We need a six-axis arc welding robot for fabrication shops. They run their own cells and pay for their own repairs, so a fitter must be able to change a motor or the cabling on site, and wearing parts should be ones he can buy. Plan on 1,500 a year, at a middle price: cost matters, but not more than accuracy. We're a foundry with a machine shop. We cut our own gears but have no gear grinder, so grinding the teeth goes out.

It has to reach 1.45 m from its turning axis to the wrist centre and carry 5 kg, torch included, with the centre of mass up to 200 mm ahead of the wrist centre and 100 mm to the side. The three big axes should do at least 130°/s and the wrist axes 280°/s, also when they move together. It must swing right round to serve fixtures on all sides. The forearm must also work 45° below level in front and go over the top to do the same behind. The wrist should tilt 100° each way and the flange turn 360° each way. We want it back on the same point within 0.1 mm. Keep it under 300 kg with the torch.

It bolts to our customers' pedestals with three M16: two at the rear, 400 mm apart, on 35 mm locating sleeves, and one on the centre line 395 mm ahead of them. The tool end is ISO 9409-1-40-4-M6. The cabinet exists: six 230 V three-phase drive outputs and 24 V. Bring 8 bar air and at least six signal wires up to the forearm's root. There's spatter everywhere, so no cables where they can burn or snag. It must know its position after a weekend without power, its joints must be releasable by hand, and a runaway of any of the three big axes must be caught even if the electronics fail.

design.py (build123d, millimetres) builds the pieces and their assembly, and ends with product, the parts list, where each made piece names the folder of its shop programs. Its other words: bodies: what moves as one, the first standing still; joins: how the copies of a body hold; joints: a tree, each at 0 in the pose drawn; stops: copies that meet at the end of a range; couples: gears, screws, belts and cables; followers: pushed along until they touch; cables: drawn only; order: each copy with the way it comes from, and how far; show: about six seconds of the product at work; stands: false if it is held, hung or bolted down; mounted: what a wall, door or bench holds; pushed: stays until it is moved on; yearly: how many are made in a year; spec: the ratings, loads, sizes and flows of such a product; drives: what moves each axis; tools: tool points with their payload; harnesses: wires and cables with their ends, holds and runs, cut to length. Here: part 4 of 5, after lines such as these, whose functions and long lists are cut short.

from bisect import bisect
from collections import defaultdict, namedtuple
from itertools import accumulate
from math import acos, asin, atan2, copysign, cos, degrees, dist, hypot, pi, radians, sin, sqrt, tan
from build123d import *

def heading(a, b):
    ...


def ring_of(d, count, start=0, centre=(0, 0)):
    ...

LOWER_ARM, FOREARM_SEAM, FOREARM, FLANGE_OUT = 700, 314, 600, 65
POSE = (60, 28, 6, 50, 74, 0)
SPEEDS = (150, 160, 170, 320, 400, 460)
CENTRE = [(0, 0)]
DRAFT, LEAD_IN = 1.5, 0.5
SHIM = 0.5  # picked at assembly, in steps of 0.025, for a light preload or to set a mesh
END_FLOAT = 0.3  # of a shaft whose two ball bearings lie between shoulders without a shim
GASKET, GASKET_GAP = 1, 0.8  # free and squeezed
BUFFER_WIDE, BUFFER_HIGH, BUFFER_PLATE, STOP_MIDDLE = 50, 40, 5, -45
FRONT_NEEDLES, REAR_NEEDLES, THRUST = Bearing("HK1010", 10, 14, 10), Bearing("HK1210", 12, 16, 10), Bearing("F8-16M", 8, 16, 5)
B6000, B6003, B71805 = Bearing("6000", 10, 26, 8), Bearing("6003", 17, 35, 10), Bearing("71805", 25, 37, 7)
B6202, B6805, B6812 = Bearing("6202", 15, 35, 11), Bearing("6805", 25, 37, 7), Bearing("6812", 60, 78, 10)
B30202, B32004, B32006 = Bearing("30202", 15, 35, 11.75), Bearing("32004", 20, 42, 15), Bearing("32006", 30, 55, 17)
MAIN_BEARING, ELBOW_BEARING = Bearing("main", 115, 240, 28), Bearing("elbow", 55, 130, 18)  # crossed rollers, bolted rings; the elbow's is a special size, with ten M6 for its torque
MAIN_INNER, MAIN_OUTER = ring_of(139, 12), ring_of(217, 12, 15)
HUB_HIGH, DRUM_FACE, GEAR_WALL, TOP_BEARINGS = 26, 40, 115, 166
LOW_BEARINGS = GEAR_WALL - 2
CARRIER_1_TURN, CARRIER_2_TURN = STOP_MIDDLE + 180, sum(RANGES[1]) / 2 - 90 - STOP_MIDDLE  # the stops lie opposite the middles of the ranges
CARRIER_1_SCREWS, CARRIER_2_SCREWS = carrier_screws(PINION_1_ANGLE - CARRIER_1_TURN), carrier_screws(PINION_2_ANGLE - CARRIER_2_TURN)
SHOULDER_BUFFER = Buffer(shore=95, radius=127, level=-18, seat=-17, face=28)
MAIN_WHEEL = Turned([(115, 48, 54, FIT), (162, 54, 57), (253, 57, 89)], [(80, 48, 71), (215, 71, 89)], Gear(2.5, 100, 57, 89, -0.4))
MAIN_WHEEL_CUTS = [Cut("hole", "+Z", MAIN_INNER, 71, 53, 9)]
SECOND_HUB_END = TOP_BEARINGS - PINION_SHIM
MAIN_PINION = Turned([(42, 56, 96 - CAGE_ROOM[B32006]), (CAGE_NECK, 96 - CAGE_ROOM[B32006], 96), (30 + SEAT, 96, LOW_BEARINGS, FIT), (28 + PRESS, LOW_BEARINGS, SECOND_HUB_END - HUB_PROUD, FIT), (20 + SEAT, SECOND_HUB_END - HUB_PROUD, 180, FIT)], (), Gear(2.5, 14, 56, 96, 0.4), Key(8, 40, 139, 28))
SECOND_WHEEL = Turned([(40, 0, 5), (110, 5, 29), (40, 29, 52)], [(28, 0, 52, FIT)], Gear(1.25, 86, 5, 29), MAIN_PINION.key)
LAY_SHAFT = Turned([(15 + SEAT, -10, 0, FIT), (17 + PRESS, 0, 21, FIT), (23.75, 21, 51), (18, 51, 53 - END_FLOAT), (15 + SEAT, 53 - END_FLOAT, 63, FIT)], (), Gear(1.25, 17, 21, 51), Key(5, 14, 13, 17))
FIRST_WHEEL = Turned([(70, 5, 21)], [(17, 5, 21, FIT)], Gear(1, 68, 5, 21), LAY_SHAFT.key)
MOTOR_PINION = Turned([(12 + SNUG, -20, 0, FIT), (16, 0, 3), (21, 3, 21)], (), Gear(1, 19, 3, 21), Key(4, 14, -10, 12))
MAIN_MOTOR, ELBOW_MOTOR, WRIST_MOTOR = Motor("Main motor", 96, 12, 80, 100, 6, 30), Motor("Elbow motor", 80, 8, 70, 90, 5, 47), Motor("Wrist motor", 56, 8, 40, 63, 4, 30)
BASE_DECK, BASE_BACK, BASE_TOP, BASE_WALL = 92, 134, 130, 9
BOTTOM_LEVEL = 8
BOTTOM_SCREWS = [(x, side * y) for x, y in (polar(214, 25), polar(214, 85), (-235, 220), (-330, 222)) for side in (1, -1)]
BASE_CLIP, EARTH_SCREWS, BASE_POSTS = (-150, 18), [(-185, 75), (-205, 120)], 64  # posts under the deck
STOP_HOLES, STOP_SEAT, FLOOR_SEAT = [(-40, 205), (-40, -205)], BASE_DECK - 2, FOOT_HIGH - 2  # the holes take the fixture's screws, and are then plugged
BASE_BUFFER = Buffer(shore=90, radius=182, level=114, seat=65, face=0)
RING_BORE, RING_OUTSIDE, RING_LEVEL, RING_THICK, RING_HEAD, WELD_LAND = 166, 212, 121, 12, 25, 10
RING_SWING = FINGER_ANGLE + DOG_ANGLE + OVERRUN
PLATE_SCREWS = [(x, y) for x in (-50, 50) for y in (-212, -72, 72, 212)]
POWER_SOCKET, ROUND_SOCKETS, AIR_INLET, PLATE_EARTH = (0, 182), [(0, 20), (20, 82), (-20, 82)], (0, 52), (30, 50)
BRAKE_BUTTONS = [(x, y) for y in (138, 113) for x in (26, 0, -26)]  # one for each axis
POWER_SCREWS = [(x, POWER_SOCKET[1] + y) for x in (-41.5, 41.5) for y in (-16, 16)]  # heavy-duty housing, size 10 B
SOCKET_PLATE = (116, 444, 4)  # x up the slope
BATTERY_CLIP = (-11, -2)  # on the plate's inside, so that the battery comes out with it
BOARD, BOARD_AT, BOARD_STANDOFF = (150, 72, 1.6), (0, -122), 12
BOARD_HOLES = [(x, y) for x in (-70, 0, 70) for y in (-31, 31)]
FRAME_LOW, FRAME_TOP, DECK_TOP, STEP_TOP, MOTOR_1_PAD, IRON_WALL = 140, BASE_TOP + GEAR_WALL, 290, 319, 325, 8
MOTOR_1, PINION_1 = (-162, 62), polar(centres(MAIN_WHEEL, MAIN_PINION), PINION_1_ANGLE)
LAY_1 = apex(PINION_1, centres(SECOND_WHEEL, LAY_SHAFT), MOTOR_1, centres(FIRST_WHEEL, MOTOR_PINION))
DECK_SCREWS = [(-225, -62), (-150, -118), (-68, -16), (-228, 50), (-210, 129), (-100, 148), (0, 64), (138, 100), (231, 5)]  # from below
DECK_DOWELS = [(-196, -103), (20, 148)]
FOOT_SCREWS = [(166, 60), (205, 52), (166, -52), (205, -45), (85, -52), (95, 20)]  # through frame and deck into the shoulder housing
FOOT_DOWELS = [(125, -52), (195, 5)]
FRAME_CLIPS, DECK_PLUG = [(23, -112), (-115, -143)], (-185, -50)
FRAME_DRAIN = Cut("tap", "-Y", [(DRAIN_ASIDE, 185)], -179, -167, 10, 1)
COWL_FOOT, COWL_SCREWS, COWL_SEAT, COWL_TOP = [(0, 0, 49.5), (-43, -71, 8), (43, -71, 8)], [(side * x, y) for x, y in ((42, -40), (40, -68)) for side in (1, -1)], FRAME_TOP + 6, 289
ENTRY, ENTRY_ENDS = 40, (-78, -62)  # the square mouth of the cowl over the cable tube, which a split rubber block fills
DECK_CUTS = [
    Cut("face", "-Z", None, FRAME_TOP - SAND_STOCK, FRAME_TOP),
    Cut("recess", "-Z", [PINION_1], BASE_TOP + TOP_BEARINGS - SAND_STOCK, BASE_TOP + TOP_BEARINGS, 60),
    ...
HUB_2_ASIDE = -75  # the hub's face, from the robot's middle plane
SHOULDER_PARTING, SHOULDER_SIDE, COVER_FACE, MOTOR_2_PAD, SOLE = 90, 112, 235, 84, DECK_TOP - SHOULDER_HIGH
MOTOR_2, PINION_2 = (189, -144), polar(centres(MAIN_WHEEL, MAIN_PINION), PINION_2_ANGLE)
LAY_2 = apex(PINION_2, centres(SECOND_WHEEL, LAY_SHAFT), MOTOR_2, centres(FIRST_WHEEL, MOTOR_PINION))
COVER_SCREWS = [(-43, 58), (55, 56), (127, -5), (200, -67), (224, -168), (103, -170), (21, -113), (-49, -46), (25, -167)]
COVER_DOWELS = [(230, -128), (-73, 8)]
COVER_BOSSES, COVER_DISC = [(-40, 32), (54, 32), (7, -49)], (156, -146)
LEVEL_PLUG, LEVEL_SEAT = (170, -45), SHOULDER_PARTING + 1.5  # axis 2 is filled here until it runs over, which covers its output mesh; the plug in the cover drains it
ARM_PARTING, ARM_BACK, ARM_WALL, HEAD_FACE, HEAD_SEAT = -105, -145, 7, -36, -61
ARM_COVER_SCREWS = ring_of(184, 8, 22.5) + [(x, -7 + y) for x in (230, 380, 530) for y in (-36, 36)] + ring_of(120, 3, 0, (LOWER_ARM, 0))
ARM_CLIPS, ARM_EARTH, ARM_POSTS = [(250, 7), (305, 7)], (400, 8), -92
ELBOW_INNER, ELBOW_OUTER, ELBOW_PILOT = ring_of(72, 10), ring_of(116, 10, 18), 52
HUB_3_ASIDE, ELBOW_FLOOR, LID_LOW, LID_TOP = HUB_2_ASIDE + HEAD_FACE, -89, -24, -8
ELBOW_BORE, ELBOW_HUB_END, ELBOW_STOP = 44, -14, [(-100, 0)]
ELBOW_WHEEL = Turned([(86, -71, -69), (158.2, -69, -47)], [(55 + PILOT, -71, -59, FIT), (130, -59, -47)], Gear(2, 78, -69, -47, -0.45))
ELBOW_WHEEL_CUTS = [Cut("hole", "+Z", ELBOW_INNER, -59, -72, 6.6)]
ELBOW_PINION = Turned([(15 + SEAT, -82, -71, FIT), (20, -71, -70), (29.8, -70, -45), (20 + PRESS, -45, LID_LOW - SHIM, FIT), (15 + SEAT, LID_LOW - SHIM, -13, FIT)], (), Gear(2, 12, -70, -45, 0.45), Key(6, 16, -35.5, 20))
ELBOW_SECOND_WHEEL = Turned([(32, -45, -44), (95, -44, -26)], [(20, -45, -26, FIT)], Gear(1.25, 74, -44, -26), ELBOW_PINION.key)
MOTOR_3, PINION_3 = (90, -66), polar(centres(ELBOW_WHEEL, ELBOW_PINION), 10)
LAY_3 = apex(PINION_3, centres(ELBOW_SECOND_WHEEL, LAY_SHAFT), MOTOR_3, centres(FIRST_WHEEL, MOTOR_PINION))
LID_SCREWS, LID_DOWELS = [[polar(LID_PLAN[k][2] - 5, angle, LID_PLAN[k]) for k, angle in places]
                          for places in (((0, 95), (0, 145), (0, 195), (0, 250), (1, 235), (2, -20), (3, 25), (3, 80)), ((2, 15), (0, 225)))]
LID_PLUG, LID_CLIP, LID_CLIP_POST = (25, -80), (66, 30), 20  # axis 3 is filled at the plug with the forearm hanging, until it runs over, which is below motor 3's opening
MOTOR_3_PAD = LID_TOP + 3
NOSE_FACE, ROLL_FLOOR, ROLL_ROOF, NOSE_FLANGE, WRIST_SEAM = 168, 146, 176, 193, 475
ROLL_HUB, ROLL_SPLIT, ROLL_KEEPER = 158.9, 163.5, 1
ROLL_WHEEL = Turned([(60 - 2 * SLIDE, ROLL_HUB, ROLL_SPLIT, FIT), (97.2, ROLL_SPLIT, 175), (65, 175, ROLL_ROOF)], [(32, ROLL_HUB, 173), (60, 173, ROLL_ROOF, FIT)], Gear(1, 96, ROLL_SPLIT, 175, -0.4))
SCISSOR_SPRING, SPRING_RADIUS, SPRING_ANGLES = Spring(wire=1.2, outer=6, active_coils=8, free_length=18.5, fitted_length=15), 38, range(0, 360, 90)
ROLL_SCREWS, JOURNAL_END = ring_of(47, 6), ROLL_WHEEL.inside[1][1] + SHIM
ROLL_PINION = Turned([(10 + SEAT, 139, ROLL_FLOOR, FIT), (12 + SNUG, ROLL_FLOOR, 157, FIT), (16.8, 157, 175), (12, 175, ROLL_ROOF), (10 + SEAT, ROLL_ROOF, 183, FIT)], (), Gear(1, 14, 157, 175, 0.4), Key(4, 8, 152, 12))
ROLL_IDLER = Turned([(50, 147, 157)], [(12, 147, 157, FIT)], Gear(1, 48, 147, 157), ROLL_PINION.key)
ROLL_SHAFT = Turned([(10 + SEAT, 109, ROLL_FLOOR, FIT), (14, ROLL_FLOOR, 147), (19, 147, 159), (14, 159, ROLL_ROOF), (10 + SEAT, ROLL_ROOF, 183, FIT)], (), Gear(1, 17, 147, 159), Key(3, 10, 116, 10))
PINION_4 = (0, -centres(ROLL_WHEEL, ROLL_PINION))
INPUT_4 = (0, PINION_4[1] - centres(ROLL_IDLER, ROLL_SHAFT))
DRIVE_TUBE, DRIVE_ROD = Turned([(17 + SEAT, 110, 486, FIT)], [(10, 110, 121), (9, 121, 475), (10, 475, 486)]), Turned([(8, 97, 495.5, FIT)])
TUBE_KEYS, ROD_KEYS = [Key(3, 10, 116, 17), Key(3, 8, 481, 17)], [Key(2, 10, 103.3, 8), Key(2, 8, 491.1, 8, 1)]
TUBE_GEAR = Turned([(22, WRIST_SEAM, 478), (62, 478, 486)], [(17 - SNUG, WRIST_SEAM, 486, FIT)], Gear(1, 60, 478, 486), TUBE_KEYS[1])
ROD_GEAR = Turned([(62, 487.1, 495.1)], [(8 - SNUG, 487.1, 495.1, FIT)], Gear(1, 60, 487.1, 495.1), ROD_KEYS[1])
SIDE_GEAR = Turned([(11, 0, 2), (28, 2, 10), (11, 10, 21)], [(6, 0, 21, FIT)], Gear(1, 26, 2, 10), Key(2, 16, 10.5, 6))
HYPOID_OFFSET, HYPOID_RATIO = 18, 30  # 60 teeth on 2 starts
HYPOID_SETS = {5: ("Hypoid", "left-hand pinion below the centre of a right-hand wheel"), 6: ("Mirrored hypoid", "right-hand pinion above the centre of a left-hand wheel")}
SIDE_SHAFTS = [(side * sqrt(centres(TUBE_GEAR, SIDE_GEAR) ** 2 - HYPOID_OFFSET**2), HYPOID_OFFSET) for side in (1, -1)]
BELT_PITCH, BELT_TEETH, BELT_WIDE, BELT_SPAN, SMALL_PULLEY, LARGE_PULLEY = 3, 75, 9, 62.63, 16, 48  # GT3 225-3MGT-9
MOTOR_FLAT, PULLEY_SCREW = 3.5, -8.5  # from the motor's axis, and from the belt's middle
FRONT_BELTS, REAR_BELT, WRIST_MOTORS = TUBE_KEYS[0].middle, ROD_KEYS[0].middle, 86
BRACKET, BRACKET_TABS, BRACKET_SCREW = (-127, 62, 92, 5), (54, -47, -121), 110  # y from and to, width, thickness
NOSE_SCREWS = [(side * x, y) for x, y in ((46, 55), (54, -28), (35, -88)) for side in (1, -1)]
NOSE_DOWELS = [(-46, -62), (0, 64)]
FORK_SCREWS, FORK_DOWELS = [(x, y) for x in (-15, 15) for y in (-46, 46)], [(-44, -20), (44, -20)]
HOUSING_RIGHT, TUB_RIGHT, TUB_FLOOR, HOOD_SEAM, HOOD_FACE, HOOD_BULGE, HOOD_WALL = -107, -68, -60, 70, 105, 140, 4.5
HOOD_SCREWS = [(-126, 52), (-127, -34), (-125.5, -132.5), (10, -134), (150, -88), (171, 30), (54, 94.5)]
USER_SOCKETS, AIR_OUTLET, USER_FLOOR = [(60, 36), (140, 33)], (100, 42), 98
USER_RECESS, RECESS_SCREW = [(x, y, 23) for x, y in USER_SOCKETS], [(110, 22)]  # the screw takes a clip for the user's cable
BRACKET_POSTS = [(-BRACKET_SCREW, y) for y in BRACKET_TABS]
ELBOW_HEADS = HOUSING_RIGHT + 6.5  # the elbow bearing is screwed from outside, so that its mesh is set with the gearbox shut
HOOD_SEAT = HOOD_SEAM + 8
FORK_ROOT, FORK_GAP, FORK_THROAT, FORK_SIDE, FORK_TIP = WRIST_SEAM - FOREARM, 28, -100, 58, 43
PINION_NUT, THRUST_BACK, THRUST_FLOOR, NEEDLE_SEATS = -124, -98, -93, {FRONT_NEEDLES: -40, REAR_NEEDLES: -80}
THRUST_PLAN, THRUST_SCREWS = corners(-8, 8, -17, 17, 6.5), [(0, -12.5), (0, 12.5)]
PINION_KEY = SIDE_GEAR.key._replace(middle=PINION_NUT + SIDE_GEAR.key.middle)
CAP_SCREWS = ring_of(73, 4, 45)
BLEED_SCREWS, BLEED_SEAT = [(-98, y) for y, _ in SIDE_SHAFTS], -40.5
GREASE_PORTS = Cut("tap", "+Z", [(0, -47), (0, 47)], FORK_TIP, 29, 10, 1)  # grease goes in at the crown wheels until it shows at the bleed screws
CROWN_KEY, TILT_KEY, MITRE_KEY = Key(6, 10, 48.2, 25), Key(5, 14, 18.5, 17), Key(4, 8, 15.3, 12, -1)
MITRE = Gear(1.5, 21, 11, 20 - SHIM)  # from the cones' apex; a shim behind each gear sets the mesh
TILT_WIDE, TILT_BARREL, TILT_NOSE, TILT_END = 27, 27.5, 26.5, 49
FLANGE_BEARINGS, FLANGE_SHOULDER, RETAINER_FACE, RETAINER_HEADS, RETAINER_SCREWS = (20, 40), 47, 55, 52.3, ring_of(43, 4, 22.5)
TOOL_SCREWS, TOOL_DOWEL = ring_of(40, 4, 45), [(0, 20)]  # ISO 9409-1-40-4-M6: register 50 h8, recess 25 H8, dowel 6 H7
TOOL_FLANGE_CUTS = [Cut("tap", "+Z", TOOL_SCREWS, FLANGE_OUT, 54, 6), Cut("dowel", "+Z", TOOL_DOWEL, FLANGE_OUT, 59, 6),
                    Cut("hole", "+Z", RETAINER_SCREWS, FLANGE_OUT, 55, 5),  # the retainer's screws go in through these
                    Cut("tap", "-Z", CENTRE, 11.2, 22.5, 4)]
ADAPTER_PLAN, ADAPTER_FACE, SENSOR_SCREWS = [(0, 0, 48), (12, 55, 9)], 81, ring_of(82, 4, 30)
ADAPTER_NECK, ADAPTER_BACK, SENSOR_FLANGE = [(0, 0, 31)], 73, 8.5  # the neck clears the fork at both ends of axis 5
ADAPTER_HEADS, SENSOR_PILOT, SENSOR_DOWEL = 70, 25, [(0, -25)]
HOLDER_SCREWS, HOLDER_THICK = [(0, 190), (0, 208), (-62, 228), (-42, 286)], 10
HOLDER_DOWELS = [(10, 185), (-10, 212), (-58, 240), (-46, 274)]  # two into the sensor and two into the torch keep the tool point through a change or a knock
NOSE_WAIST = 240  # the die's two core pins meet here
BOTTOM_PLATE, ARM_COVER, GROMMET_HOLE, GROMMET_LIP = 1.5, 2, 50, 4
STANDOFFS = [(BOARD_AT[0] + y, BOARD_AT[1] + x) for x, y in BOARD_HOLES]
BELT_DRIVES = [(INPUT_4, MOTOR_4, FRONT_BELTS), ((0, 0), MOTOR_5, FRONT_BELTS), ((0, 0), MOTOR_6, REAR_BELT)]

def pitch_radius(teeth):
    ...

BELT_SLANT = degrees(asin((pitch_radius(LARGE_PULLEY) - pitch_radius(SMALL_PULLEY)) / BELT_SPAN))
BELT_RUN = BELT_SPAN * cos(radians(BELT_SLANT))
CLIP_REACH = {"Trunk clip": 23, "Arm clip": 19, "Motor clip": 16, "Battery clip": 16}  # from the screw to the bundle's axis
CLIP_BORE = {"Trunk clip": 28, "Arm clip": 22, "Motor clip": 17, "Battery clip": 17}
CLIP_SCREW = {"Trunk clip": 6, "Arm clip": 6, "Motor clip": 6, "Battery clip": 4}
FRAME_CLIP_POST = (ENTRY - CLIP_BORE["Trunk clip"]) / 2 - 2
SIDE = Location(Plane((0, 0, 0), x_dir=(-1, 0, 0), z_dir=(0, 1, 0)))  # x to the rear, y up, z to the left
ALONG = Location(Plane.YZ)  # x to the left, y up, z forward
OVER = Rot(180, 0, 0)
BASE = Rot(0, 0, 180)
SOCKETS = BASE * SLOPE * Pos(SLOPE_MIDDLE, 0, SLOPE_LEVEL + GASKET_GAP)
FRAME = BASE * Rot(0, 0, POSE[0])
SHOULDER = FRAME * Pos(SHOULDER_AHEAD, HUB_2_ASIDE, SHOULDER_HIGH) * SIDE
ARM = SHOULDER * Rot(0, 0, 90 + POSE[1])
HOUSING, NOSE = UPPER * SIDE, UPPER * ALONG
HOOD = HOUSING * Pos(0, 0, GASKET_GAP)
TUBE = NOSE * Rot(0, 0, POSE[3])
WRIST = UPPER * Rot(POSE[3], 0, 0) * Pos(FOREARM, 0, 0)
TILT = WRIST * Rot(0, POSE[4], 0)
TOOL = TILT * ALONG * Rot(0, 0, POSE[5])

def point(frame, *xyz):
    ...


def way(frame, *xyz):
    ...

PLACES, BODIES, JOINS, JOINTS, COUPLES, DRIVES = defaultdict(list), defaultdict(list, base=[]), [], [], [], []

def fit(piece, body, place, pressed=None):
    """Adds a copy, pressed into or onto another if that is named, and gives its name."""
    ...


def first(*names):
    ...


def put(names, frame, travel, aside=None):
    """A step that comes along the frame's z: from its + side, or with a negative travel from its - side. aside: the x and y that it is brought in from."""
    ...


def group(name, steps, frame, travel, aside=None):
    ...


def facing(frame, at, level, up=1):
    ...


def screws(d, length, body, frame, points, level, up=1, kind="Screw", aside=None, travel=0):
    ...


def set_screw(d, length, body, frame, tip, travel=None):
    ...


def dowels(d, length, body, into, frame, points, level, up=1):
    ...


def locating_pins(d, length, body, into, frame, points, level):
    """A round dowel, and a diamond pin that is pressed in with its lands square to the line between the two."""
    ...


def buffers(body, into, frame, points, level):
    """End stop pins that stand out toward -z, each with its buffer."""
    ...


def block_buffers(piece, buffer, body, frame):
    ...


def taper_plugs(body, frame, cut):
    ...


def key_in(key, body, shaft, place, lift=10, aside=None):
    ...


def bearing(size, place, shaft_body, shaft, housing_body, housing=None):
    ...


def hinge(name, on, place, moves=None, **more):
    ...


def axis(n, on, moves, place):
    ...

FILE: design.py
def couple(follows, drive, ratio, *between, **more):
    COUPLES.append({"follows": follows, "drive": drive, "ratio": round(ratio, 6), "between": list(between), **more})


def drive(n, by, torque, ratio, efficiency, overload=3, **more):
    """torque: what the motor gives for good, in N m; overload: how many times that the controller allows for seconds."""
    rated = round(torque * abs(ratio) * efficiency)
    DRIVES.append({"joint": f"axis {n}", "by": by, "rated": rated, "peak": overload * rated, "speed": SPEEDS[n - 1], "brake": True, **more})


def ratio(wheel, pinion):
    return -wheel.gear.teeth / pinion.gear.teeth


def meshed(frame, at, pinion, wheel, wheel_place):
    """The place of a pinion at that point of the frame, turned so that its teeth lie in the wheel's gaps."""
    local = frame.inverse() * wheel_place
    line = heading(point(local, 0, 0, 0), at)
    return frame * Pos(*at) * Rot(0, 0, line + 180 + 180 / pinion.gear.teeth + (heading((0, 0), way(local, 1, 0, 0)) - line) * ratio(wheel, pinion))


def keyed_pair(shaft, sizes, wheel, body, place, wheel_at=Location()):
    """A pinion shaft with its key and its pressed-on wheel: their names and steps."""
    shaft = fit(shaft, body, place)
    wheel = fit(wheel, body, place * wheel_at, shaft)
    return shaft, wheel, first(shaft) + key_in(sizes.key, body, shaft, place) + put(wheel, place, copysign(70, sizes.key.middle - sizes.gear.start))


def in_mesh(name, steps, frame, mate, at):
    """A shaft whose wheel and bearings are pressed on at the bench, brought into mesh from the side. The train then goes into its seats as one, with a push fit."""
    return group(name, steps, frame * Rot(0, 0, heading(mate, at)) * ALONG, 40)


def servo(motor, n, body, place, rotor_place):
    rotor = hinge(f"motor {n}", body, place)
    return [fit(motor.name, body, place), fit(motor.name + " rotor", rotor, rotor_place)]


def geared_motor(motor, n, body, place, up, wheel, wheel_place):
    """A motor with its pinion, meshed with a first wheel; up: whether its shaft points the way of the lay shaft's hinge."""
    spin = meshed(place, (0, 0), MOTOR_PINION, FIRST_WHEEL, wheel_place)
    pair, tip = servo(motor, n, body, place, spin), spin * Pos(0, 0, motor.shaft)
    pinion = fit("Motor pinion", f"motor {n}", tip, pair[1])
    couple(f"motor {n}", f"lay shaft {n}", up * ratio(FIRST_WHEEL, MOTOR_PINION), pinion, wheel)
    steps = first(pinion) + key_in(MOTOR_PINION.key, f"motor {n}", pinion, tip) + put(pair, place, -25)
    return pair, group(f"motor {n}", steps, place, -motor.shaft - 25) + screws(motor.screw, motor.plate + 8, body, place, ring_of(motor.circle, 4, 45), -motor.plate, -1)


def output_cartridge(inner, inner_body, piece, outer, outer_body):
    """Carrier, crossed roller bearing, wheel, hub and seal of axis 1 or 2."""
    carrier = fit(piece, outer_body, outer)
    rings = [fit("Main bearing inner ring", inner_body, inner * Pos(0, 0, HUB_HIGH)), fit("Main bearing outer ring", outer_body, outer * Pos(0, 0, HUB_HIGH))]
    wheel, hub = fit("Main wheel", inner_body, inner), fit("Main hub", inner_body, inner, rings[0])
    steps = first(carrier) + put(rings, outer, 30) + screws(8, 30, outer_body, outer, MAIN_OUTER, HUB_HIGH + MAIN_BEARING.width - 8.5)
    steps += put(wheel, inner, 20) + screws(8, 30, inner_body, inner, MAIN_INNER, MAIN_WHEEL_CUTS[0].top) + put(hub, inner, -40)
    return wheel, hub, steps + put(fit("Seal 160x190x15", outer_body, outer * Pos(0, 0, 6), carrier), outer, -30)


MAIN_RATIO = ratio(MAIN_WHEEL, MAIN_PINION) * ratio(SECOND_WHEEL, LAY_SHAFT) * ratio(FIRST_WHEEL, MOTOR_PINION)


def main_train(n, body, box, wheel, wheel_place, pinion_at, lay_at):
    """The two shafts of a main gearbox. Axis 1 has its first stage on the cover's side, axis 2 on the wall's."""
    pinion_place = meshed(box, pinion_at, MAIN_PINION, MAIN_WHEEL, wheel_place)
    lay_place = meshed(box, lay_at, LAY_SHAFT, SECOND_WHEEL, pinion_place) * (Pos(0, 0, TOP_BEARINGS - END_FLOAT) * OVER if n == 1 else Pos(0, 0, LOW_BEARINGS))
    slow, fast = hinge(f"pinion {n}", body, facing(box, pinion_at, 140)), hinge(f"lay shaft {n}", body, facing(box, lay_at, 140))
    pinion, second, steps = keyed_pair("Main pinion", MAIN_PINION, "Second wheel", slow, pinion_place, Pos(0, 0, LOW_BEARINGS) if n == 1 else Pos(0, 0, SECOND_HUB_END) * OVER)
    steps[1:1] = put(bearing(B32006, facing(box, pinion_at, 96), slow, pinion, body), box, 90)
    steps += put(fit("Pinion shim", slow, facing(box, pinion_at, SECOND_HUB_END)), box, 20)
    slow_steps = steps + put(bearing(B32004, facing(box, pinion_at, TOP_BEARINGS), slow, pinion, body), box, 20)
    lay, first_wheel, steps = keyed_pair("Lay shaft", LAY_SHAFT, "First wheel", fast, lay_place)
    steps += put(bearing(B6202, facing(box, lay_at, 102), fast, lay, body), box, -15) + put(bearing(B6202, facing(box, lay_at, TOP_BEARINGS - END_FLOAT), fast, lay, body), box, 15)
    couple(slow, f"axis {n}", ratio(MAIN_WHEEL, MAIN_PINION) * (-1 if n == 1 else 1), pinion, wheel)
    couple(fast, slow, ratio(SECOND_WHEEL, LAY_SHAFT), lay, second)
    return first_wheel, lay_place, group(f"train {n}", slow_steps + in_mesh(fast, steps, box, pinion_at, lay_at), box, 70)


CLIPS = {"base": ("Trunk clip", facing(BASE, BASE_CLIP, BASE_POSTS, -1) * Rot(0, 0, -90)),
         "frame": ("Trunk clip", facing(FRAME, FRAME_CLIPS[0], FRAME_TOP + FRAME_CLIP_POST)),
         "motors": ("Motor clip", facing(FRAME, FRAME_CLIPS[1], FRAME_TOP) * Rot(0, 0, 70)),
         "arm foot": ("Arm clip", facing(ARM, ARM_CLIPS[0], ARM_POSTS, -1) * Rot(0, 0, -90)),
         "arm head": ("Arm clip", facing(ARM, ARM_CLIPS[1], ARM_POSTS, -1) * Rot(0, 0, -90)),
         "housing": ("Arm clip", facing(HOUSING, LID_CLIP, MOTOR_3_PAD + LID_CLIP_POST) * Rot(0, 0, 90)),
         "battery": ("Battery clip", facing(SOCKETS, BATTERY_CLIP, 0, -1))}


def clip(name, body, length=12):
    kind, place = CLIPS[name]
    return put(fit(kind, body, place), place, 25) + screws(CLIP_SCREW[kind], length, body, place, CENTRE, 2)


def clip_axis(name):
    kind, place = CLIPS[name]
    return place * Pos(-CLIP_REACH[kind], 0, CLIP_BORE[kind] / 2 + 2)


ENTRY_PLACE = FRAME * Pos(0, ENTRY_ENDS[1], FRAME_TOP + ENTRY / 2) * Rot(90, 0, 0)
BATTERY = clip_axis("battery") * Rot(-90, 0, 0)
MOTOR_KINDS = [MAIN_MOTOR, MAIN_MOTOR, ELBOW_MOTOR, WRIST_MOTOR, WRIST_MOTOR, WRIST_MOTOR]
BOARD_PLACE = facing(SOCKETS, BOARD_AT, SOCKET_PLATE[2] - BOARD_STANDOFF, -1) * Rot(0, 0, -90)
MOTORS = [facing(FRAME, MOTOR_1, MOTOR_1_PAD, -1) * Rot(0, 0, 90), facing(SHOULDER, MOTOR_2, MOTOR_2_PAD), facing(HOUSING, MOTOR_3, MOTOR_3_PAD, -1) * Rot(0, 0, -45),
          *[facing(NOSE, motor, WRIST_MOTORS) for _, motor, _ in BELT_DRIVES]]


def gear_unit():
    """Frame, deck and shoulder housing with the drives of axes 1 and 2: one oil-filled unit, built on the bench."""
    box, fixed = FRAME * Pos(0, 0, BASE_TOP), BASE * Pos(0, 0, BASE_TOP)
    axis(1, "base", "frame", box * Pos(0, 0, DRUM_FACE))
    axis(2, "frame", "lower arm", SHOULDER * Pos(0, 0, DRUM_FACE))
    frame, deck, shoulder = fit("Frame", "frame", FRAME), fit("Deck", "frame", FRAME), fit("Shoulder housing", "frame", SHOULDER)
    carrier_1, carrier_2 = box * Rot(0, 0, CARRIER_1_TURN), SHOULDER * Rot(0, 0, CARRIER_2_TURN)
    wheel_1, hub_1, cartridge_1 = output_cartridge(fixed, "base", "Bearing carrier", carrier_1, "frame")
    cartridge_1 += put(tube := fit("Cable tube", "base", fixed, hub_1), box, 90) + put(fit("Tube liner", "base", fixed, tube), box, 150)
    first_1, lay_1, train_1 = main_train(1, "frame", box, wheel_1, fixed, PINION_1, LAY_1)
    wheel_2, hub_2, cartridge_2 = output_cartridge(ARM, "lower arm", "Shoulder carrier", carrier_2, "frame")
    cartridge_2 += put(fit("Sealing cap", "lower arm", ARM * Pos(0, 0, 10), hub_2), ARM, -30)
    first_2, lay_2, train_2 = main_train(2, "frame", SHOULDER, wheel_2, ARM, PINION_2, LAY_2)

    gearbox = first(shoulder) + train_2 + locating_pins(8, 20, "frame", shoulder, SHOULDER, COVER_DOWELS, GEAR_WALL)
    gearbox += put(fit("Gear cover", "frame", SHOULDER), SHOULDER, 80) + screws(8, 120, "frame", SHOULDER, COVER_SCREWS, 222)
    gearbox += put(fit("Screw plug", "frame", facing(SHOULDER, COVER_DISC, COVER_FACE + 5)), SHOULDER, 15) + put(fit("Screw plug", "frame", facing(SHOULDER, LEVEL_PLUG, LEVEL_SEAT, -1)), SHOULDER, -15)
    gearbox += group("output 2", cartridge_2, SHOULDER, -100) + screws(8, 30, "frame", carrier_2, CARRIER_2_SCREWS, HUB_HIGH, -1) + block_buffers("Shoulder buffer", SHOULDER_BUFFER, "frame", carrier_2)

    steps = first(frame) + put(fit("Seal 70x90x10", "frame", facing(FRAME, (0, 0), FRAME_TOP, -1), frame), FRAME, 15) + train_1
    steps += locating_pins(8, 20, "frame", frame, FRAME, DECK_DOWELS, FRAME_TOP) + put(deck, FRAME, 80) + screws(8, 25, "frame", FRAME, DECK_SCREWS, FRAME_TOP - 8, -1)
    steps += put(fit("Breather", "frame", facing(FRAME, DECK_PLUG, DECK_CUTS[-1].top)), FRAME, 25) + taper_plugs("frame", FRAME, FRAME_DRAIN)
    steps += put(fit("Frame clip post", "frame", facing(FRAME, FRAME_CLIPS[0], FRAME_TOP)), FRAME, 15) + clip("frame", "frame", 16) + clip("motors", "frame")
    steps += put(fit("Cable cowl", "frame", FRAME), FRAME, 60) + screws(5, 16, "frame", FRAME, COWL_SCREWS, COWL_SEAT)
    steps += locating_pins(8, 20, "frame", deck, FRAME, FOOT_DOWELS, DECK_TOP) + group("gearbox 2", gearbox, FRAME, 60) + screws(10, 70, "frame", FRAME, FOOT_SCREWS, FRAME_TOP - 8, -1)
    steps += group("output 1", cartridge_1, FRAME, -120) + screws(8, 30, "frame", carrier_1, CARRIER_1_SCREWS, HUB_HIGH, -1)
    for n, up, wheel, place in ((1, -1, first_1, lay_1), (2, 1, first_2, lay_2)):
        pair, mounting = geared_motor(MAIN_MOTOR, n, "frame", MOTORS[n - 1], up, wheel, place)
        drive(n, pair, 4.4, MAIN_RATIO, 0.92)
        steps += mounting
    return group("gear unit", steps, BASE, 40) + screws(8, 60, "base", BASE, MAIN_INNER, 108, -1)


def base():
    """The base with the stop of axis 1."""
    ring = BASE * Pos(0, 0, RING_LEVEL) * Rot(0, 0, STOP_MIDDLE)
    steps = first(fit("Base", "base", BASE)) + put([fit("Blanking plug", "base", facing(BASE, at, STOP_SEAT)) for at in STOP_HOLES], BASE, 15)
    body = hinge("stop ring", "base", ring * Pos(0, 0, 5), range=[-RING_SWING, RING_SWING])
    loop, head = fit("Stop ring", body, ring), fit("Stop head", body, ring * Pos(0, 0, -RING_HEAD))
    JOINS.append([head, loop, "weld"])  # MAG, leg 8
    return steps + block_buffers("Base buffer", BASE_BUFFER, "base", BASE) + group(body, first(loop) + put(head, BASE, -20), BASE, 50)


def socket_plate():
    """The plate in the base's back, with the sockets outside and the measurement board inside."""
    face = SOCKET_PLATE[2]
    sheet = fit("Socket plate", "base", SOCKETS)
    steps = first(sheet) + put([fit("Standoff", "base", facing(SOCKETS, at, face, -1), sheet) for at in STANDOFFS], SOCKETS, 15)
    steps += put(fit("Power socket", "base", facing(SOCKETS, POWER_SOCKET, face)), SOCKETS, 20) + screws(4, 8, "base", SOCKETS, POWER_SCREWS, face + 4)
    for piece, at in zip(("Data socket", "User socket", "User socket", "Air coupling"), (*ROUND_SOCKETS, AIR_INLET)):
        steps += put(fit(piece, "base", facing(SOCKETS, at, face)), SOCKETS, 15)
    steps += put([fit("Brake release button", "base", facing(SOCKETS, at, face)) for at in BRAKE_BUTTONS], SOCKETS, 15)
    steps += put(fit("Plate earth screw", "base", facing(SOCKETS, PLATE_EARTH, -1, -1)), SOCKETS, -10)
    steps += put(fit("Measurement board", "base", BOARD_PLACE), BOARD_PLACE, 10) + screws(3, 6, "base", BOARD_PLACE, BOARD_HOLES, BOARD[2])
    steps += clip("battery", "base", 6) + put(fit("Battery", "base", BATTERY), BATTERY, -35)
    steps = put(fit("Plate gasket", "base", SOCKETS * Pos(0, 0, -GASKET_GAP)), SOCKETS, 10) + group("sockets", steps, SOCKETS, 40) + screws(5, 12, "base", SOCKETS, PLATE_SCREWS, face)
    JOINS.append(["Battery-1", "Battery clip-1", "clamp"])
    return steps + clip("base", "base") + put([fit("Earth screw", "base", facing(BASE, at, BASE_POSTS - 1, -1)) for at in EARTH_SCREWS], BASE, -14)


def lower_arm():
    steps = put(fit("Lower arm", "lower arm", ARM), ARM, -30) + screws(8, 60, "lower arm", ARM, MAIN_INNER, -22, -1)
    return steps + clip("arm foot", "lower arm") + clip("arm head", "lower arm") + put(fit("Earth screw", "lower arm", facing(ARM, ARM_EARTH, ARM_POSTS - 1, -1)), ARM, -14)


def elbow(housing):
    """The gearbox of axis 3 in the upper arm housing; its wheel stands still on the lower arm."""
    body, head = "upper arm", ARM * Pos(LOWER_ARM, 0, -HUB_2_ASIDE)
    axis(3, "lower arm", body, head * Pos(0, 0, ELBOW_FLOOR + 9))
    rings = [fit("Elbow bearing inner ring", "lower arm", head * Pos(0, 0, ELBOW_FLOOR)), fit("Elbow bearing outer ring", body, HOUSING * Pos(0, 0, ELBOW_FLOOR))]
    wheel = fit("Elbow wheel", "lower arm", head)
    pinion_place = meshed(HOUSING, PINION_3, ELBOW_PINION, ELBOW_WHEEL, head)
    lay_place = meshed(HOUSING, LAY_3, LAY_SHAFT, ELBOW_SECOND_WHEEL, pinion_place) * Pos(0, 0, -77)
    slow, fast = hinge("pinion 3", body, facing(HOUSING, PINION_3, -50)), hinge("lay shaft 3", body, facing(HOUSING, LAY_3, -50))
    pinion, second, slow_steps = keyed_pair("Elbow pinion", ELBOW_PINION, "Elbow second wheel", slow, pinion_place)
    lay, first_wheel, fast_steps = keyed_pair("Lay shaft", LAY_SHAFT, "First wheel", fast, lay_place)
    couple(slow, "axis 3", -ratio(ELBOW_WHEEL, ELBOW_PINION), pinion, wheel)
    couple(fast, slow, ratio(ELBOW_SECOND_WHEEL, LAY_SHAFT), lay, second)
    slow_steps += put(bearing(B30202, facing(HOUSING, PINION_3, -71 - B30202.width), slow, pinion, body), head, -15) + put(fit("Shim ring 15x21", slow, facing(HOUSING, PINION_3, LID_LOW - SHIM)), head, 15)
    slow_steps += put(bearing(B30202, facing(HOUSING, PINION_3, LID_LOW + B30202.width, -1), slow, pinion, body), head, 15)
    fast_steps += put(bearing(B6202, facing(HOUSING, LAY_3, -88), fast, lay, body), head, -15) + put(bearing(B6202, facing(HOUSING, LAY_3, LID_LOW - END_FLOAT), fast, lay, body), head, 15)
    train = first(hub := fit("Elbow hub", "lower arm", head, rings[0])) + put(rings, head, 80) + put(wheel, head, 60) + screws(6, 20, "lower arm", head, ELBOW_INNER, ELBOW_WHEEL_CUTS[0].top)
    train += in_mesh(slow, slow_steps, HOUSING, (0, 0), PINION_3) + in_mesh(fast, fast_steps, HOUSING, PINION_3, LAY_3)
    steps = group("train 3", train, head, 190) + put(fit("Seal 85x100x9", body, HOUSING * Pos(0, 0, HOUSING_RIGHT + 2), housing), head, -25)
    lid = fit("Gear lid", body, HOUSING)
    sealed = first(lid) + put(fit("Seal 50x65x8", body, facing(HOUSING, (0, 0), LID_LOW + 11, -1), lid), head, -15)
    steps += locating_pins(6, 16, body, housing, HOUSING, LID_DOWELS, LID_LOW) + group("gear lid", sealed, head, 100) + screws(5, 20, body, HOUSING, LID_SCREWS, LID_LOW + 8)
    steps += put(fit("Screw plug", body, facing(HOUSING, LID_PLUG, LID_LOW + 8)), head, 15)
    steps += screws(6, 25, body, HOUSING, ELBOW_OUTER, ELBOW_HEADS, -1) + buffers(body, housing, HOUSING, ELBOW_STOP, HOUSING_RIGHT) + put(fit("Hub liner", "lower arm", head, hub), head, 130)
    steps += put(fit("Clip post", body, facing(HOUSING, LID_CLIP, MOTOR_3_PAD)), head, 25) + clip("housing", body, 30)
    pair, motor = geared_motor(ELBOW_MOTOR, 3, body, MOTORS[2], -1, first_wheel, lay_place)
    drive(3, pair, 1.6, ratio(ELBOW_WHEEL, ELBOW_PINION) * ratio(ELBOW_SECOND_WHEEL, LAY_SHAFT) * ratio(FIRST_WHEEL, MOTOR_PINION), 0.92)
    return steps + motor


def belt_place(n):
    shaft, motor, level = BELT_DRIVES[n - 4]
    return facing(NOSE, shaft, level) * Rot(0, 0, heading(shaft, motor))


def belt_turn(n):
    """The angle, in the nose's frame, of a groove of the large pulley of that axis."""
    return heading(*BELT_DRIVES[n - 4][:2]) + 90 - BELT_SLANT + 180 / LARGE_PULLEY


def large_pulley(n, body, shaft, key, place):
    middle = place * Pos(0, 0, key.middle)
    pulley = first(fit(f"Axis {n} pulley", body, middle)) + set_screw(4, 6, body, middle * Rot(-90, 0, 0), key.shaft / 2, 22)
    return key_in(key, body, shaft, place) + group(f"pulley {n}", pulley, NOSE, -16, (110, 0))

def forearm(housing):
    """The gears of axis 4, and the nose with the forearm that turns in it."""
    body = "upper arm"
    axis(4, body, "forearm", NOSE * Pos(0, 0, NOSE_WAIST))
    pinion_place = meshed(NOSE, PINION_4, ROLL_PINION, ROLL_WHEEL, TUBE)
    tooth, groove = 360 / ROLL_SHAFT.gear.teeth, 360 / LARGE_PULLEY
    start = heading((0, 0), way(NOSE.inverse() * meshed(NOSE, INPUT_4, ROLL_SHAFT, ROLL_IDLER, pinion_place), 1, 0, 0))
    turn = min((start + k * tooth for k in range(ROLL_SHAFT.gear.teeth)), key=lambda a: abs((a - belt_turn(4) + groove / 2) % groove - groove / 2))
    input_place = NOSE * Pos(*INPUT_4) * Rot(0, 0, turn)
    slow, fast = hinge("pinion 4", body, facing(NOSE, PINION_4, 160)), hinge("shaft 4", body, facing(NOSE, INPUT_4, 160))
    pinion, idler, slow_steps = keyed_pair("Roll pinion", ROLL_PINION, "Roll idler wheel", slow, pinion_place)
    shaft = fit("Roll input shaft", fast, input_place)
    nose, tube, wheel = fit("Nose", body, NOSE), fit("Forearm", "forearm", TUBE), fit("Roll wheel", "forearm", TUBE)
    couple(slow, "axis 4", ratio(ROLL_WHEEL, ROLL_PINION), pinion, wheel)
    couple(fast, slow, ratio(ROLL_IDLER, ROLL_SHAFT), shaft, idler)
    fast_steps = first(shaft)
    for level, travel in ((ROLL_FLOOR - B6000.width, -40), (ROLL_ROOF, 15)):
        slow_steps += put(bearing(B6000, facing(NOSE, PINION_4, level), slow, pinion, body), NOSE, travel)
        fast_steps += put(bearing(B6000, facing(NOSE, INPUT_4, level), fast, shaft, body), NOSE, travel)
    train = first(wheel) + put([fit("Scissor spring", "forearm", TUBE * Rot(0, 0, angle) * Pos(SPRING_RADIUS, SCISSOR_SPRING.fitted_length / 2, ROLL_SPLIT) * Rot(90, 0, 0)) for angle in SPRING_ANGLES], NOSE, -12)
    train += put(fit("Scissor gear", "forearm", TUBE), NOSE, -12) + put(fit("Scissor keeper", "forearm", TUBE * Pos(0, 0, ROLL_HUB - ROLL_KEEPER)), NOSE, -12)
    train += in_mesh(slow, slow_steps, NOSE, (0, 0), PINION_4) + in_mesh(fast, fast_steps, NOSE, PINION_4, INPUT_4)
    # The forearm is pressed into its front bearing against a sleeve in the nose's bore, so the rear bearing comes after it.
    unit = first(nose) + put(bearing(B6812, NOSE * Pos(0, 0, 292), "forearm", tube, body), NOSE, 30) + put(fit("Seal 70x90x10", body, facing(NOSE, (0, 0), 313, -1), nose), NOSE, 15)
    unit += group("forearm tube", first(tube) + locating_pins(6, 16, "forearm", tube, TUBE, FORK_DOWELS, WRIST_SEAM), NOSE, 150) + put(bearing(B6812, NOSE * Pos(0, 0, ROLL_ROOF), "forearm", tube, body), NOSE, -25)
    unit += put(fit("Roll shim", "forearm", TUBE * Pos(0, 0, JOURNAL_END - SHIM)), NOSE, -15) + group("train 4", train, NOSE, -25) + screws(5, 25, "forearm", TUBE, ROLL_SCREWS, ROLL_HUB - ROLL_KEEPER, -1)
    steps = put(fit("Seal 10x22x7", body, facing(NOSE, INPUT_4, 129.5), housing), NOSE, 45) + put(bearing(B6003, NOSE * Pos(0, 0, 136), "shaft 5", "Drive tube-1", body), NOSE, 40)
    steps += locating_pins(6, 16, body, housing, NOSE, NOSE_DOWELS, NOSE_FACE) + group("forearm", unit, NOSE, 65) + large_pulley(4, fast, shaft, ROLL_SHAFT.key, input_place)
    for k, side in enumerate((1, -1)):
        steps += screws(6, 40, body, NOSE, NOSE_SCREWS[k::2], NOSE_FLANGE - 1, aside=(side * 90, 0), travel=55)
    return steps


def tilting_body():
    """The tilting body with the tool flange; gives its name, the flange's mitre gear and the steps."""
    nose = TILT * ALONG
    body, flange, retainer = fit("Tilt body", "tilt", TILT), fit("Tool flange", "flange", TOOL), fit("Flange retainer", "tilt", nose)
    gear = fit("Mitre gear", "flange", TOOL, flange)
    rear, front = [bearing(B71805, nose * Pos(0, 0, level), "flange", flange, "tilt") for level in FLANGE_BEARINGS]
    sealed = first(retainer) + put(fit("Seal 28x35x4", "tilt", facing(nose, (0, 0), RETAINER_FACE - LEAD_IN, -1), retainer), TOOL, 10)
    steps = first(flange) + put(fit("Dowel 6x16", "flange", facing(TOOL, TOOL_DOWEL[0], TOOL_FLANGE_CUTS[1].floor), flange), TOOL, 12)
    steps += group("retainer", sealed, TOOL, -50) + put(front, TOOL, -40) + put([fit("Bearing spacer", "tilt", nose), fit("Inner spacer", "flange", TOOL)], TOOL, -35)
    steps += put(rear, TOOL, -20) + put(fit("Mitre shim", "flange", TOOL * Pos(0, 0, MITRE.end)), TOOL, -15) + key_in(MITRE_KEY, "flange", flange, TOOL) + put(gear, TOOL, -15)
    steps += put(fit("Washer", "flange", TOOL * Pos(0, 0, MITRE.start - 2)), TOOL, -5) + screws(4, 12, "flange", TOOL, CENTRE, MITRE.start - 2, -1)
    steps = first(body) + group("flange", steps, TOOL, 50) + screws(2.5, 10, "tilt", nose, RETAINER_SCREWS, RETAINER_HEADS, travel=25)
    return body, gear, steps + put(fit("Screw plug", "tilt", facing(nose, (0, 0), -25, -1)), TOOL, -12)


def pinion_bearings(fork, pinion, body, line):
    """The steps that set a hypoid pinion into the fork: needle bearings, pinion, shim, and the thrust plate between its two bearings."""
    steps = []
    for size, level in NEEDLE_SEATS.items():
        seat = line * Pos(0, 0, level)
        steps += put([fit(f"Needle bearing {size.name} cup", "forearm", seat, fork), fit(f"Needle bearing {size.name} needles", body, seat)], line, FORK_ROOT - 15 - level)
    front, rear = [put([fit("Thrust race", "forearm", face), fit("Thrust cage", body, face)], line, -50) for face in (facing(line, (0, 0), THRUST_FLOOR), facing(line, (0, 0), THRUST_BACK, -1))]
    steps += put(pinion, line, -120) + put(fit("Shim ring 8x14", body, line * Pos(0, 0, THRUST_FLOOR + THRUST.width)), line, -50) + front
    return steps + put(fit("Thrust plate", "forearm", line * Pos(0, 0, THRUST_BACK)), line, -45) + screws(4, 16, "forearm", line, THRUST_SCREWS, THRUST_BACK, -1, travel=50) + rear


def wrist():
    """The greased wrist unit, and the tube and rod that drive it through the forearm."""
    left, along = Location(Plane.ZX), WRIST * ALONG
    axis(5, "forearm", "tilt", WRIST * left)
    axis(6, "tilt", "flange", TOOL * Pos(0, 0, 35))
    tube_place, rod_place = NOSE * Rot(0, 0, belt_turn(5)), NOSE * Rot(0, 0, belt_turn(6))
    # Tube and rod are counted from the forearm, the cross shaft from the tilting body; the turns that motors 5 and 6 add for axes 4 and 5 are left out
    tube, rod = fit("Drive tube", hinge("shaft 5", "forearm", NOSE * Pos(0, 0, 470)), tube_place), fit("Drive rod", hinge("shaft 6", "forearm", NOSE * Pos(0, 0, 480)), rod_place)
    tube_gear, rod_gear = fit("Tube gear", "shaft 5", tube_place, tube), fit("Rod gear", "shaft 6", rod_place, rod)
    shafts = first(tube)
    for level, up in zip(DRIVE_TUBE.outside[0][1:3], (1, -1)):
        shafts += put(fit("Rod bush", "shaft 5", facing(NOSE, (0, 0), level, up), tube), NOSE, -15 * up)
    shafts += put(bearing(B6003, NOSE * Pos(0, 0, WRIST_SEAM - B6003.width), "shaft 5", tube, "forearm", "Forearm-1"), NOSE, 25)
    shafts += key_in(TUBE_KEYS[1], "shaft 5", tube, tube_place) + put(tube_gear, NOSE, 15)
    steps = group("drive tube", shafts, NOSE, 380) + put(fit("Seal 17x30x7", "upper arm", NOSE * Pos(0, 0, 128.5), "Upper arm housing-1"), NOSE, -30)  # until then, the anvil backs the rear bearing through the seal's bore
    steps += large_pulley(5, "shaft 5", tube, TUBE_KEYS[0], tube_place)
    steps += group("drive rod", first(rod) + key_in(ROD_KEYS[1], "shaft 6", rod, rod_place) + put(rod_gear, NOSE, 15), NOSE, 400) + large_pulley(6, "shaft 6", rod, ROD_KEYS[0], rod_place)

    fork = fit("Wrist fork", "forearm", WRIST)
    body, flange_gear, tilting = tilting_body()
    unit, pinions = first(fork), []
    for n, at, wheel, wheel_place, sizes in ((5, SIDE_SHAFTS[0], tube_gear, tube_place, TUBE_GEAR), (6, SIDE_SHAFTS[1], rod_gear, rod_place, ROD_GEAR)):
        place, name = meshed(along, at, SIDE_GEAR, sizes, wheel_place), hinge(f"pinion {n}", "forearm", facing(along, at, -68))
        pinions.append(pinion := fit(f"{HYPOID_SETS[n][0]} pinion", name, place))
        gear = fit("Side gear", name, place * (Pos(0, 0, PINION_NUT) if n == 5 else Pos(0, 0, THRUST_BACK - THRUST.width) * OVER))
        couple(f"shaft {n}", name, ratio(SIDE_GEAR, sizes), wheel, gear)
        unit += pinion_bearings(fork, pinion, name, facing(along, at, 0)) + key_in(PINION_KEY, name, pinion, place, 2, (40, 0)) + put(gear, along, -32)
        unit += put(fit("Lock nut", name, facing(along, at, PINION_NUT, -1)), along, -10)
    unit += screws(5, 10, "forearm", WRIST, BLEED_SCREWS, BLEED_SEAT, -1, "Button screw") + taper_plugs("forearm", WRIST, GREASE_PORTS)
    unit += group("tilting body", tilting, TOOL, 80)
    tilt_place = TILT * left
    cross_place = TILT * Rot(90, 0, 0) * Rot(0, 0, POSE[5])
    tilt_shaft, cross = fit("Tilt shaft", "tilt", tilt_place, body), fit("Cross shaft", hinge("cross shaft", "tilt", cross_place * Pos(0, 0, 27)), cross_place)
    cross_gear = fit("Mitre gear", "cross shaft", cross_place, cross)
    couple("cross shaft", "axis 6", -1, cross_gear, flange_gear)
    inner_ends = [key_in(TILT_KEY, "tilt", tilt_shaft, tilt_place),
                  put(fit("Pivot washer", "cross shaft", cross_place * Pos(0, 0, TILT_WIDE)), cross_place, -20) + put(bearing(B6805, cross_place * Pos(0, 0, 20), "cross shaft", cross, "tilt"), cross_place, -20)
                  + put(fit("Mitre shim", "cross shaft", cross_place * Pos(0, 0, MITRE.end)), cross_place, -15) + key_in(MITRE_KEY, "cross shaft", cross, cross_place) + put(cross_gear, cross_place, -15)]
    for n, name, shaft, place, side, inner_end in zip((5, 6), ("tilt", "cross shaft"), (tilt_shaft, cross), (tilt_place, cross_place), (WRIST * left, WRIST * left * OVER), inner_ends):
        wheel = fit(f"{HYPOID_SETS[n][0]} wheel", name, place, shaft)
        couple(f"pinion {n}", "axis 5" if n == 5 else name, HYPOID_RATIO, pinions[n - 5], wheel, unit=True)
        pivot = first(shaft) + key_in(CROWN_KEY, name, shaft, place) + put(wheel, place, -50) + put(fit("Pivot spacer", name, place), place, -40)
        pivot += put(bearing(B6805, place * Pos(0, 0, FORK_GAP), name, shaft, "forearm"), place, -30) + inner_end
        pivot += put(bearing(B6000, place * Pos(0, 0, 56), name, shaft, "forearm"), place, 12)
        unit += group(f"pivot {n}", pivot, place, 60) + put(fit("Shim ring 19x26", "forearm", side * Pos(0, 0, 56 + B6000.width)), side, 10)
        unit += put(fit("Wrist cap", "forearm", side), side, 15) + screws(3, 10, "forearm", side, CAP_SCREWS, 62 - 0.04, kind="Countersunk screw")
    steps += group("wrist", unit, TUBE, 30)
    for k, side in enumerate((-1, 1)):
        steps += screws(6, 35, "forearm", along, FORK_SCREWS[k::2], FORK_THROAT - 2, aside=(0, side * 90))
    return steps


def wrist_motors():
    steps = first(fit("Motor bracket", "upper arm", NOSE))
    belt = LARGE_PULLEY / SMALL_PULLEY
    hypoid = belt * ratio(SIDE_GEAR, TUBE_GEAR) * HYPOID_RATIO
    gearing = [(belt * ratio(ROLL_IDLER, ROLL_SHAFT) * ratio(ROLL_WHEEL, ROLL_PINION), 0.9, {}), (hypoid, 0.65, {"with": "axis 4"}), (hypoid, 0.62, {"with": "axis 5"})]
    belts = []
    for n, (total, efficiency, more) in zip((4, 5, 6), gearing):
        groove = 90 - BELT_SLANT - degrees((BELT_PITCH / 2 - BELT_RUN) / pitch_radius(SMALL_PULLEY))
        pulley_place = belt_place(n) * Pos(BELT_SPAN, 0, 0) * Rot(0, 0, groove)
        pair = servo(WRIST_MOTOR, n, "upper arm", MOTORS[n - 1], pulley_place * Pos(0, 0, WRIST_MOTORS - BELT_DRIVES[n - 4][2]))
        pulley = fit("Motor pulley", f"motor {n}", pulley_place)
        belts.append(fit("Timing belt", "upper arm", belt_place(n)))
        COUPLES.append({"follows": f"motor {n}", "drive": f"shaft {n}", "between": [pulley, f"Axis {n} pulley-1"], "belt": belts[-1]})
        drive(n, pair, 0.33 if n == 6 else 0.64, total, efficiency, overload=2, **more)  # the belts limit the peaks, and the mitre gears limit axis 6
        steps += put(pair, NOSE, -40) + screws(4, 12, "upper arm", MOTORS[n - 1], ring_of(WRIST_MOTOR.circle, 4, 45), BRACKET[3], kind="Hexagon screw") + put(pulley, NOSE, 35)
        steps += set_screw(3, 4, f"motor {n}", pulley_place * Pos(0, 0, PULLEY_SCREW) * ALONG, MOTOR_FLAT)
    steps = group("wrist motors", steps, HOUSING, 90) + screws(5, 16, "upper arm", HOUSING, BRACKET_POSTS, BRACKET[3], travel=90)
    return steps + [{"put": [name], "in_place": "threaded"} for name in belts]  # they are endless, and are slipped over the pulleys with the motors slack


def covers():
    bottom = put(fit("Bottom plate", "base", BASE * Pos(0, 0, BOTTOM_LEVEL - BOTTOM_PLATE)), BASE, -15) + screws(5, 10, "base", BASE, BOTTOM_SCREWS, BOTTOM_LEVEL - BOTTOM_PLATE, -1, "Button screw")
    bottom += put(fit("Entry block", "frame", ENTRY_PLACE, "Cable cowl-1"), ENTRY_PLACE, 18)
    back = ARM * Pos(0, 0, ARM_BACK - GASKET_GAP - ARM_COVER)
    arm = put(fit("Arm gasket", "lower arm", ARM * Pos(0, 0, ARM_BACK - GASKET)), ARM, -10) + put(fit("Arm cover", "lower arm", back), ARM, -6, (40, 0))
    arm += put(fit("Grommet", "lower arm", back), ARM, -12) + put(fit("Gland plate", "lower arm", back), back * ALONG, -40) + screws(5, 10, "lower arm", back, ARM_COVER_SCREWS, 0, -1, "Button screw")
    JOINS.append(["Grommet-1", "Arm cover-1", "snap"])
    hood = first(fit("Hood", "upper arm", HOOD)) + screws(5, 10, "upper arm", HOOD, RECESS_SCREW, USER_FLOOR - 1, kind="Button screw")
    for piece, at in zip(("User socket", "User socket", "Air coupling"), (*USER_SOCKETS, AIR_OUTLET)):
        hood += put(fit(piece, "upper arm", facing(HOOD, at, USER_FLOOR - 1)), HOOD, 15)
    hood = put(fit("Hood gasket", "upper arm", HOUSING * Pos(0, 0, HOOD_SEAM)), HOOD, 70) + group("hood", hood, HOOD, 80) + screws(5, 20, "upper arm", HOOD, HOOD_SCREWS, HOOD_SEAT)
    plugs = [fit(f"{name} plug", "base", facing(SOCKETS, at, SOCKET_PLATE[2]), f"{name} socket-1") for name, at in (("Power", POWER_SOCKET), ("Data", ROUND_SOCKETS[0]))]
    return bottom + arm + hood + put(plugs, SOCKETS, 25)


def welding_tool():
    side = TOOL * ALONG
    adapter, sensor, torch = [fit(piece, "flange", TOOL) for piece in ("Torch adapter", "Collision sensor", "Torch")]
    steps = group("adapter", first(adapter) + dowels(6, 16, "flange", adapter, TOOL, SENSOR_DOWEL, ADAPTER_FACE), TOOL, 20) + screws(6, 12, "flange", TOOL, TOOL_SCREWS, ADAPTER_HEADS)
    steps += group("sensor", first(sensor) + locating_pins(6, 16, "flange", sensor, side, HOLDER_DOWELS[:2], 0), TOOL, 15) + screws(5, 16, "flange", TOOL, SENSOR_SCREWS, ADAPTER_FACE + SENSOR_FLANGE)
    steps += put(fit("Torch holder", "flange", side), side, 25) + screws(6, 20, "flange", side, HOLDER_SCREWS[:2], HOLDER_THICK)
    steps += group("torch", first(torch) + locating_pins(6, 16, "flange", torch, side, HOLDER_DOWELS[2:], 0), side, -40)
    return steps + screws(6, 20, "flange", side, HOLDER_SCREWS[2:], HOLDER_THICK)


def upper_arm():
    housing = fit("Upper arm housing", "upper arm", HOUSING)
    gearbox = elbow(housing)
    steps = first(housing) + forearm(housing) + wrist() + gearbox + wrist_motors()
    return group("upper arm", steps, ARM, 40) + screws(6, 55, "lower arm", ARM * Pos(LOWER_ARM, 0, 0), ELBOW_INNER, HEAD_SEAT, -1)


ORDER = base() + gear_unit() + socket_plate() + lower_arm() + upper_arm() + covers() + welding_tool()


def copies(piece, shape):
    return [place * shape for place in PLACES[piece]]


# ================================================================ wiring
# Rails, all from the controller's cabinet; its stop buttons drop the contactors that feed the first two:
#   six inverter outputs, 3 x 230 V: 6 A to motors 1 and 2, 2.2 A to motor 3, 1.1 A to motors 4 to 6 (up to three times that for seconds), by the power socket
#   brake output, 24 V 2.4 A, by the power socket and six release buttons, each of which changes one brake over to a steady 24 V, which a battery unit at the cabinet keeps up in a power cut
#   24 V 0.3 A and the RS-422 line for the measurement board, by the data socket; the board feeds and reads the six resolvers
#   24 V 0.1 A from a stop input to the collision sensor's break contact, by the torch's hose
# Socket plate and base are earthed from the power socket's leading earth contacts, the lower arm and the six motors from the base.
# The looms of socket plate and hood are made on the bench, and the trunk is plugged to them.
# The trunk's outside sleeve is silicone-coated aramid cloth, against spatter.
# Each motor has a servo cable of its own: 600 V cores for phases and earth, a separately screened brake pair, a braid over all, and a PUR sheath that bears spatter and torsion. The user's wires have a screened cable of their own.
# The sheaths end inside the base, where all these screens are earthed. Through axes 1 and 3 the cables lie loose and greased in acetal liners, so that each twists by itself over its whole free length; they are clipped untwisted at mid-range.
# The 3.6 V battery keeps the board counting turns. User power, user signals and air pass from the base to the hood.

DATA_NETS = ("+24V", "GND", "RX_P", "RX_N", "TX_P", "TX_N")
CORE_COLOURS = ("white", "brown", "green", "yellow", "grey", "pink", "black", "red")
PHASES = [(1.5, 9, 6), (1.5, 9, 6), (0.5, 6.5, 2.2), (0.5, 6.5, 1.1), (0.5, 6.5, 1.1), (0.5, 6.5, 1.1)]  # mm2, the cable's diameter, amps
BRAKE_AMPS = 0.4
RING = Location(Plane((0, 0, 0), (0, 0, -1), (-1, 0, 0)))  # a ring terminal under a post, its wire toward -x


def resolver_nets(n):
    """Three twisted pairs, and the screen's drain wire, which the motor leaves open."""
    return "EXC", "GND", f"SIN{n}", "VMID", f"COS{n}", "VMID", "GND"


def end(on, by, place, **more):
    """An end whose wires leave along the z of its place."""
    return {"on": on, "by": by, "at": point(place, 0, 0, 0), "out": way(place), "row": way(place, 1, 0, 0), **more}


def contacts(on, place, points, **named):
    """The solder cups at the back of a panel socket."""
    back = facing(place, (0, 0), -12, -1)
    return end(on, "solder", back, pins={str(pin): point(back, *at, 0) for pin, at in (*enumerate(points, 1), *named.items())})


def loose(frame, at, along, **more):
    return {"at": point(frame, *at), "along": way(frame, *along), **more}


def plug_pair(loom, name, by, place):
    """An inline pair: the end of a loom, and the trunk's end that mates with it."""
    half = {"by": by, "at": point(place, 0, 0, 0), "row": way(place, 1, 0, 0)}
    return {**half, "out": way(place), "mates": f"Manipulator.{name}"}, {**half, "out": way(place, 0, 0, -1), "mates": f"{loom}.{name}"}


def held(name):
    kind, place = CLIPS[name]
    return loose(clip_axis(name), (0, 0, 0), (0, 1, 0), by=f"{kind}-{PLACES[kind].index(place) + 1}")


def led(frame, *points):
    return [point(frame, *at) for at in points]


def covered(cover, *via):
    return {"via": list(via), "cover": cover}


def floor_cable(name, by, gland, kind, d, amps, length):
    """The first stretch of a cable that goes on to the controller."""
    _, y, _ = point(BASE.inverse() * (place := PLACES[f"{name} plug"][0] * gland), 0, 0, 0)
    ends = {"plug": end(f"{name} socket-1", by, place, drawn=f"{name} plug-1"), "floor": {"by": "open", "at": point(BASE, -650, y, d / 2 + 1), "out": way(BASE, 1, 0, 0.4)}}
    return {"name": f"{name} cable", "ends": ends, "runs": [["plug", length, "floor"]], "cables": [{"kind": kind, "d": d, "from": "plug", "to": "floor", "amps": amps}]}


PLATE_ENDS = {
    "power": contacts("Power socket-1", PLACES["Power socket"][0], [(8 * (k // 4 - 2.5), 7 * (k % 4 - 1.5)) for k in range(21)], PE1=(-28, 0), PE2=(28, 0)),
    **{f"button {n}": contacts(f"Brake release button-{n}", place, ring_of(8, 3)) for n, place in enumerate(PLACES["Brake release button"], 1)},
    "plate earth": end("Plate earth screw-1", "ring M5", facing(SOCKETS, PLATE_EARTH, 0) * Rot(0, 0, 90) * RING),
    "base earth": end("Earth screw-2", "ring M6", facing(BASE, EARTH_SCREWS[1], BASE_POSTS) * Rot(0, 0, -60) * RING, after="Earth screw-2"),
}
USER_ENDS = [{f"user {k}": contacts(f"User socket-{k + shift}", PLACES["User socket"][k + shift - 1], ring_of(10, 4), screen=(0, 0)) for k in (1, 2)} for shift in (0, 2)]
ENDS = {
    "earth": end("Earth screw-1", "ring M6", facing(BASE, EARTH_SCREWS[0], BASE_POSTS) * RING),
    "arm earth": end("Earth screw-3", "ring M6", facing(ARM, ARM_EARTH, ARM_POSTS) * RING),
    "sheaths": loose(BASE, (-255, 22, 42), (-1, 1, 0), by="strip"),
    **{name: loose(BASE, (x, 100, 22), (0, 1, 0), by="splice") for name, x in (("PE", -205), ("BRAKE_0V", -218))},
    **{f"air {k + 1}": end(f"Air coupling-{k + 1}", "fitting", facing(place, (0, 0), -12, -1)) for k, place in enumerate(PLACES["Air coupling"])},
}
for name, by, z in (("large motors", "Mega-Fit 2x3", 50), ("small motors", "Mini-Fit 2x10", 28)):
    PLATE_ENDS[name], ENDS[name] = plug_pair("Plate loom", name, by, BASE * Pos(-252, 112, z) * SIDE)
USER_ENDS[0]["base user"], ENDS["base user"] = plug_pair("Base user loom", "base user", "Micro-Fit 2x5", BASE * Pos(-255, 70, 78) * SIDE)
USER_ENDS[1]["hood user"], ENDS["hood user"] = [{**half, "body": "upper arm"} for half in plug_pair("Hood loom", "hood user", "Micro-Fit 2x5", HOUSING * Pos(75, 68, 25) * Rot(0, -90, 0))]
PLATE_WIRES = [["PE", "power.PE1", "base earth.1", "1.5 mm2 green-yellow"], ["PE", "power.PE2", "plate earth.1", "1.5 mm2 green-yellow"], ["BRAKE_0V", "power.19", "small motors.19", "AWG20 blue", 6 * BRAKE_AMPS]]
for net, pin, colour in (("BRAKE_OUT", 2, "orange"), ("BRAKE_24V", 3, "red")):  # looped from button to button
    chain = [f"power.{18 + pin}", *[f"button {n}.{pin}" for n in range(1, 7)]]
    PLATE_WIRES += [[net, a, b, f"AWG20 {colour}", (6 - k) * BRAKE_AMPS] for k, (a, b) in enumerate(zip(chain, chain[1:]))]
USER_CORES = [(f"USER_{k}{pin}", f"user {k}.{pin}", 4 * (k - 1) + pin, f"AWG24 flex {CORE_COLOURS[pin - 1]}") for k in (1, 2) for pin in range(1, 5)]
WIRES = [["PE", "earth.1", "PE.1", "1.5 mm2 green-yellow"], ["PE", "PE.1", "arm earth.1", "AWG20 flex green-yellow"], ["BRAKE_0V", "small motors.19", "BRAKE_0V.1", "AWG20 blue", 6 * BRAKE_AMPS]]
WIRES.append(["PE", "PE.1", "base user.9", "0.5 mm2 green-yellow"])
CABLES = [{"kind": "PU air hose", "d": 6, "from": "air 1", "to": "air 2"},
          {"kind": "8x0.25 screened robot cable", "d": 6.8, "from": "base user", "to": "hood user",
           "cores": [[net, str(pin), str(pin), CORE_COLOURS[pin - 1], 1] for net, _, pin, _ in USER_CORES] + [["PE", "9", "9", "screen"]]}]
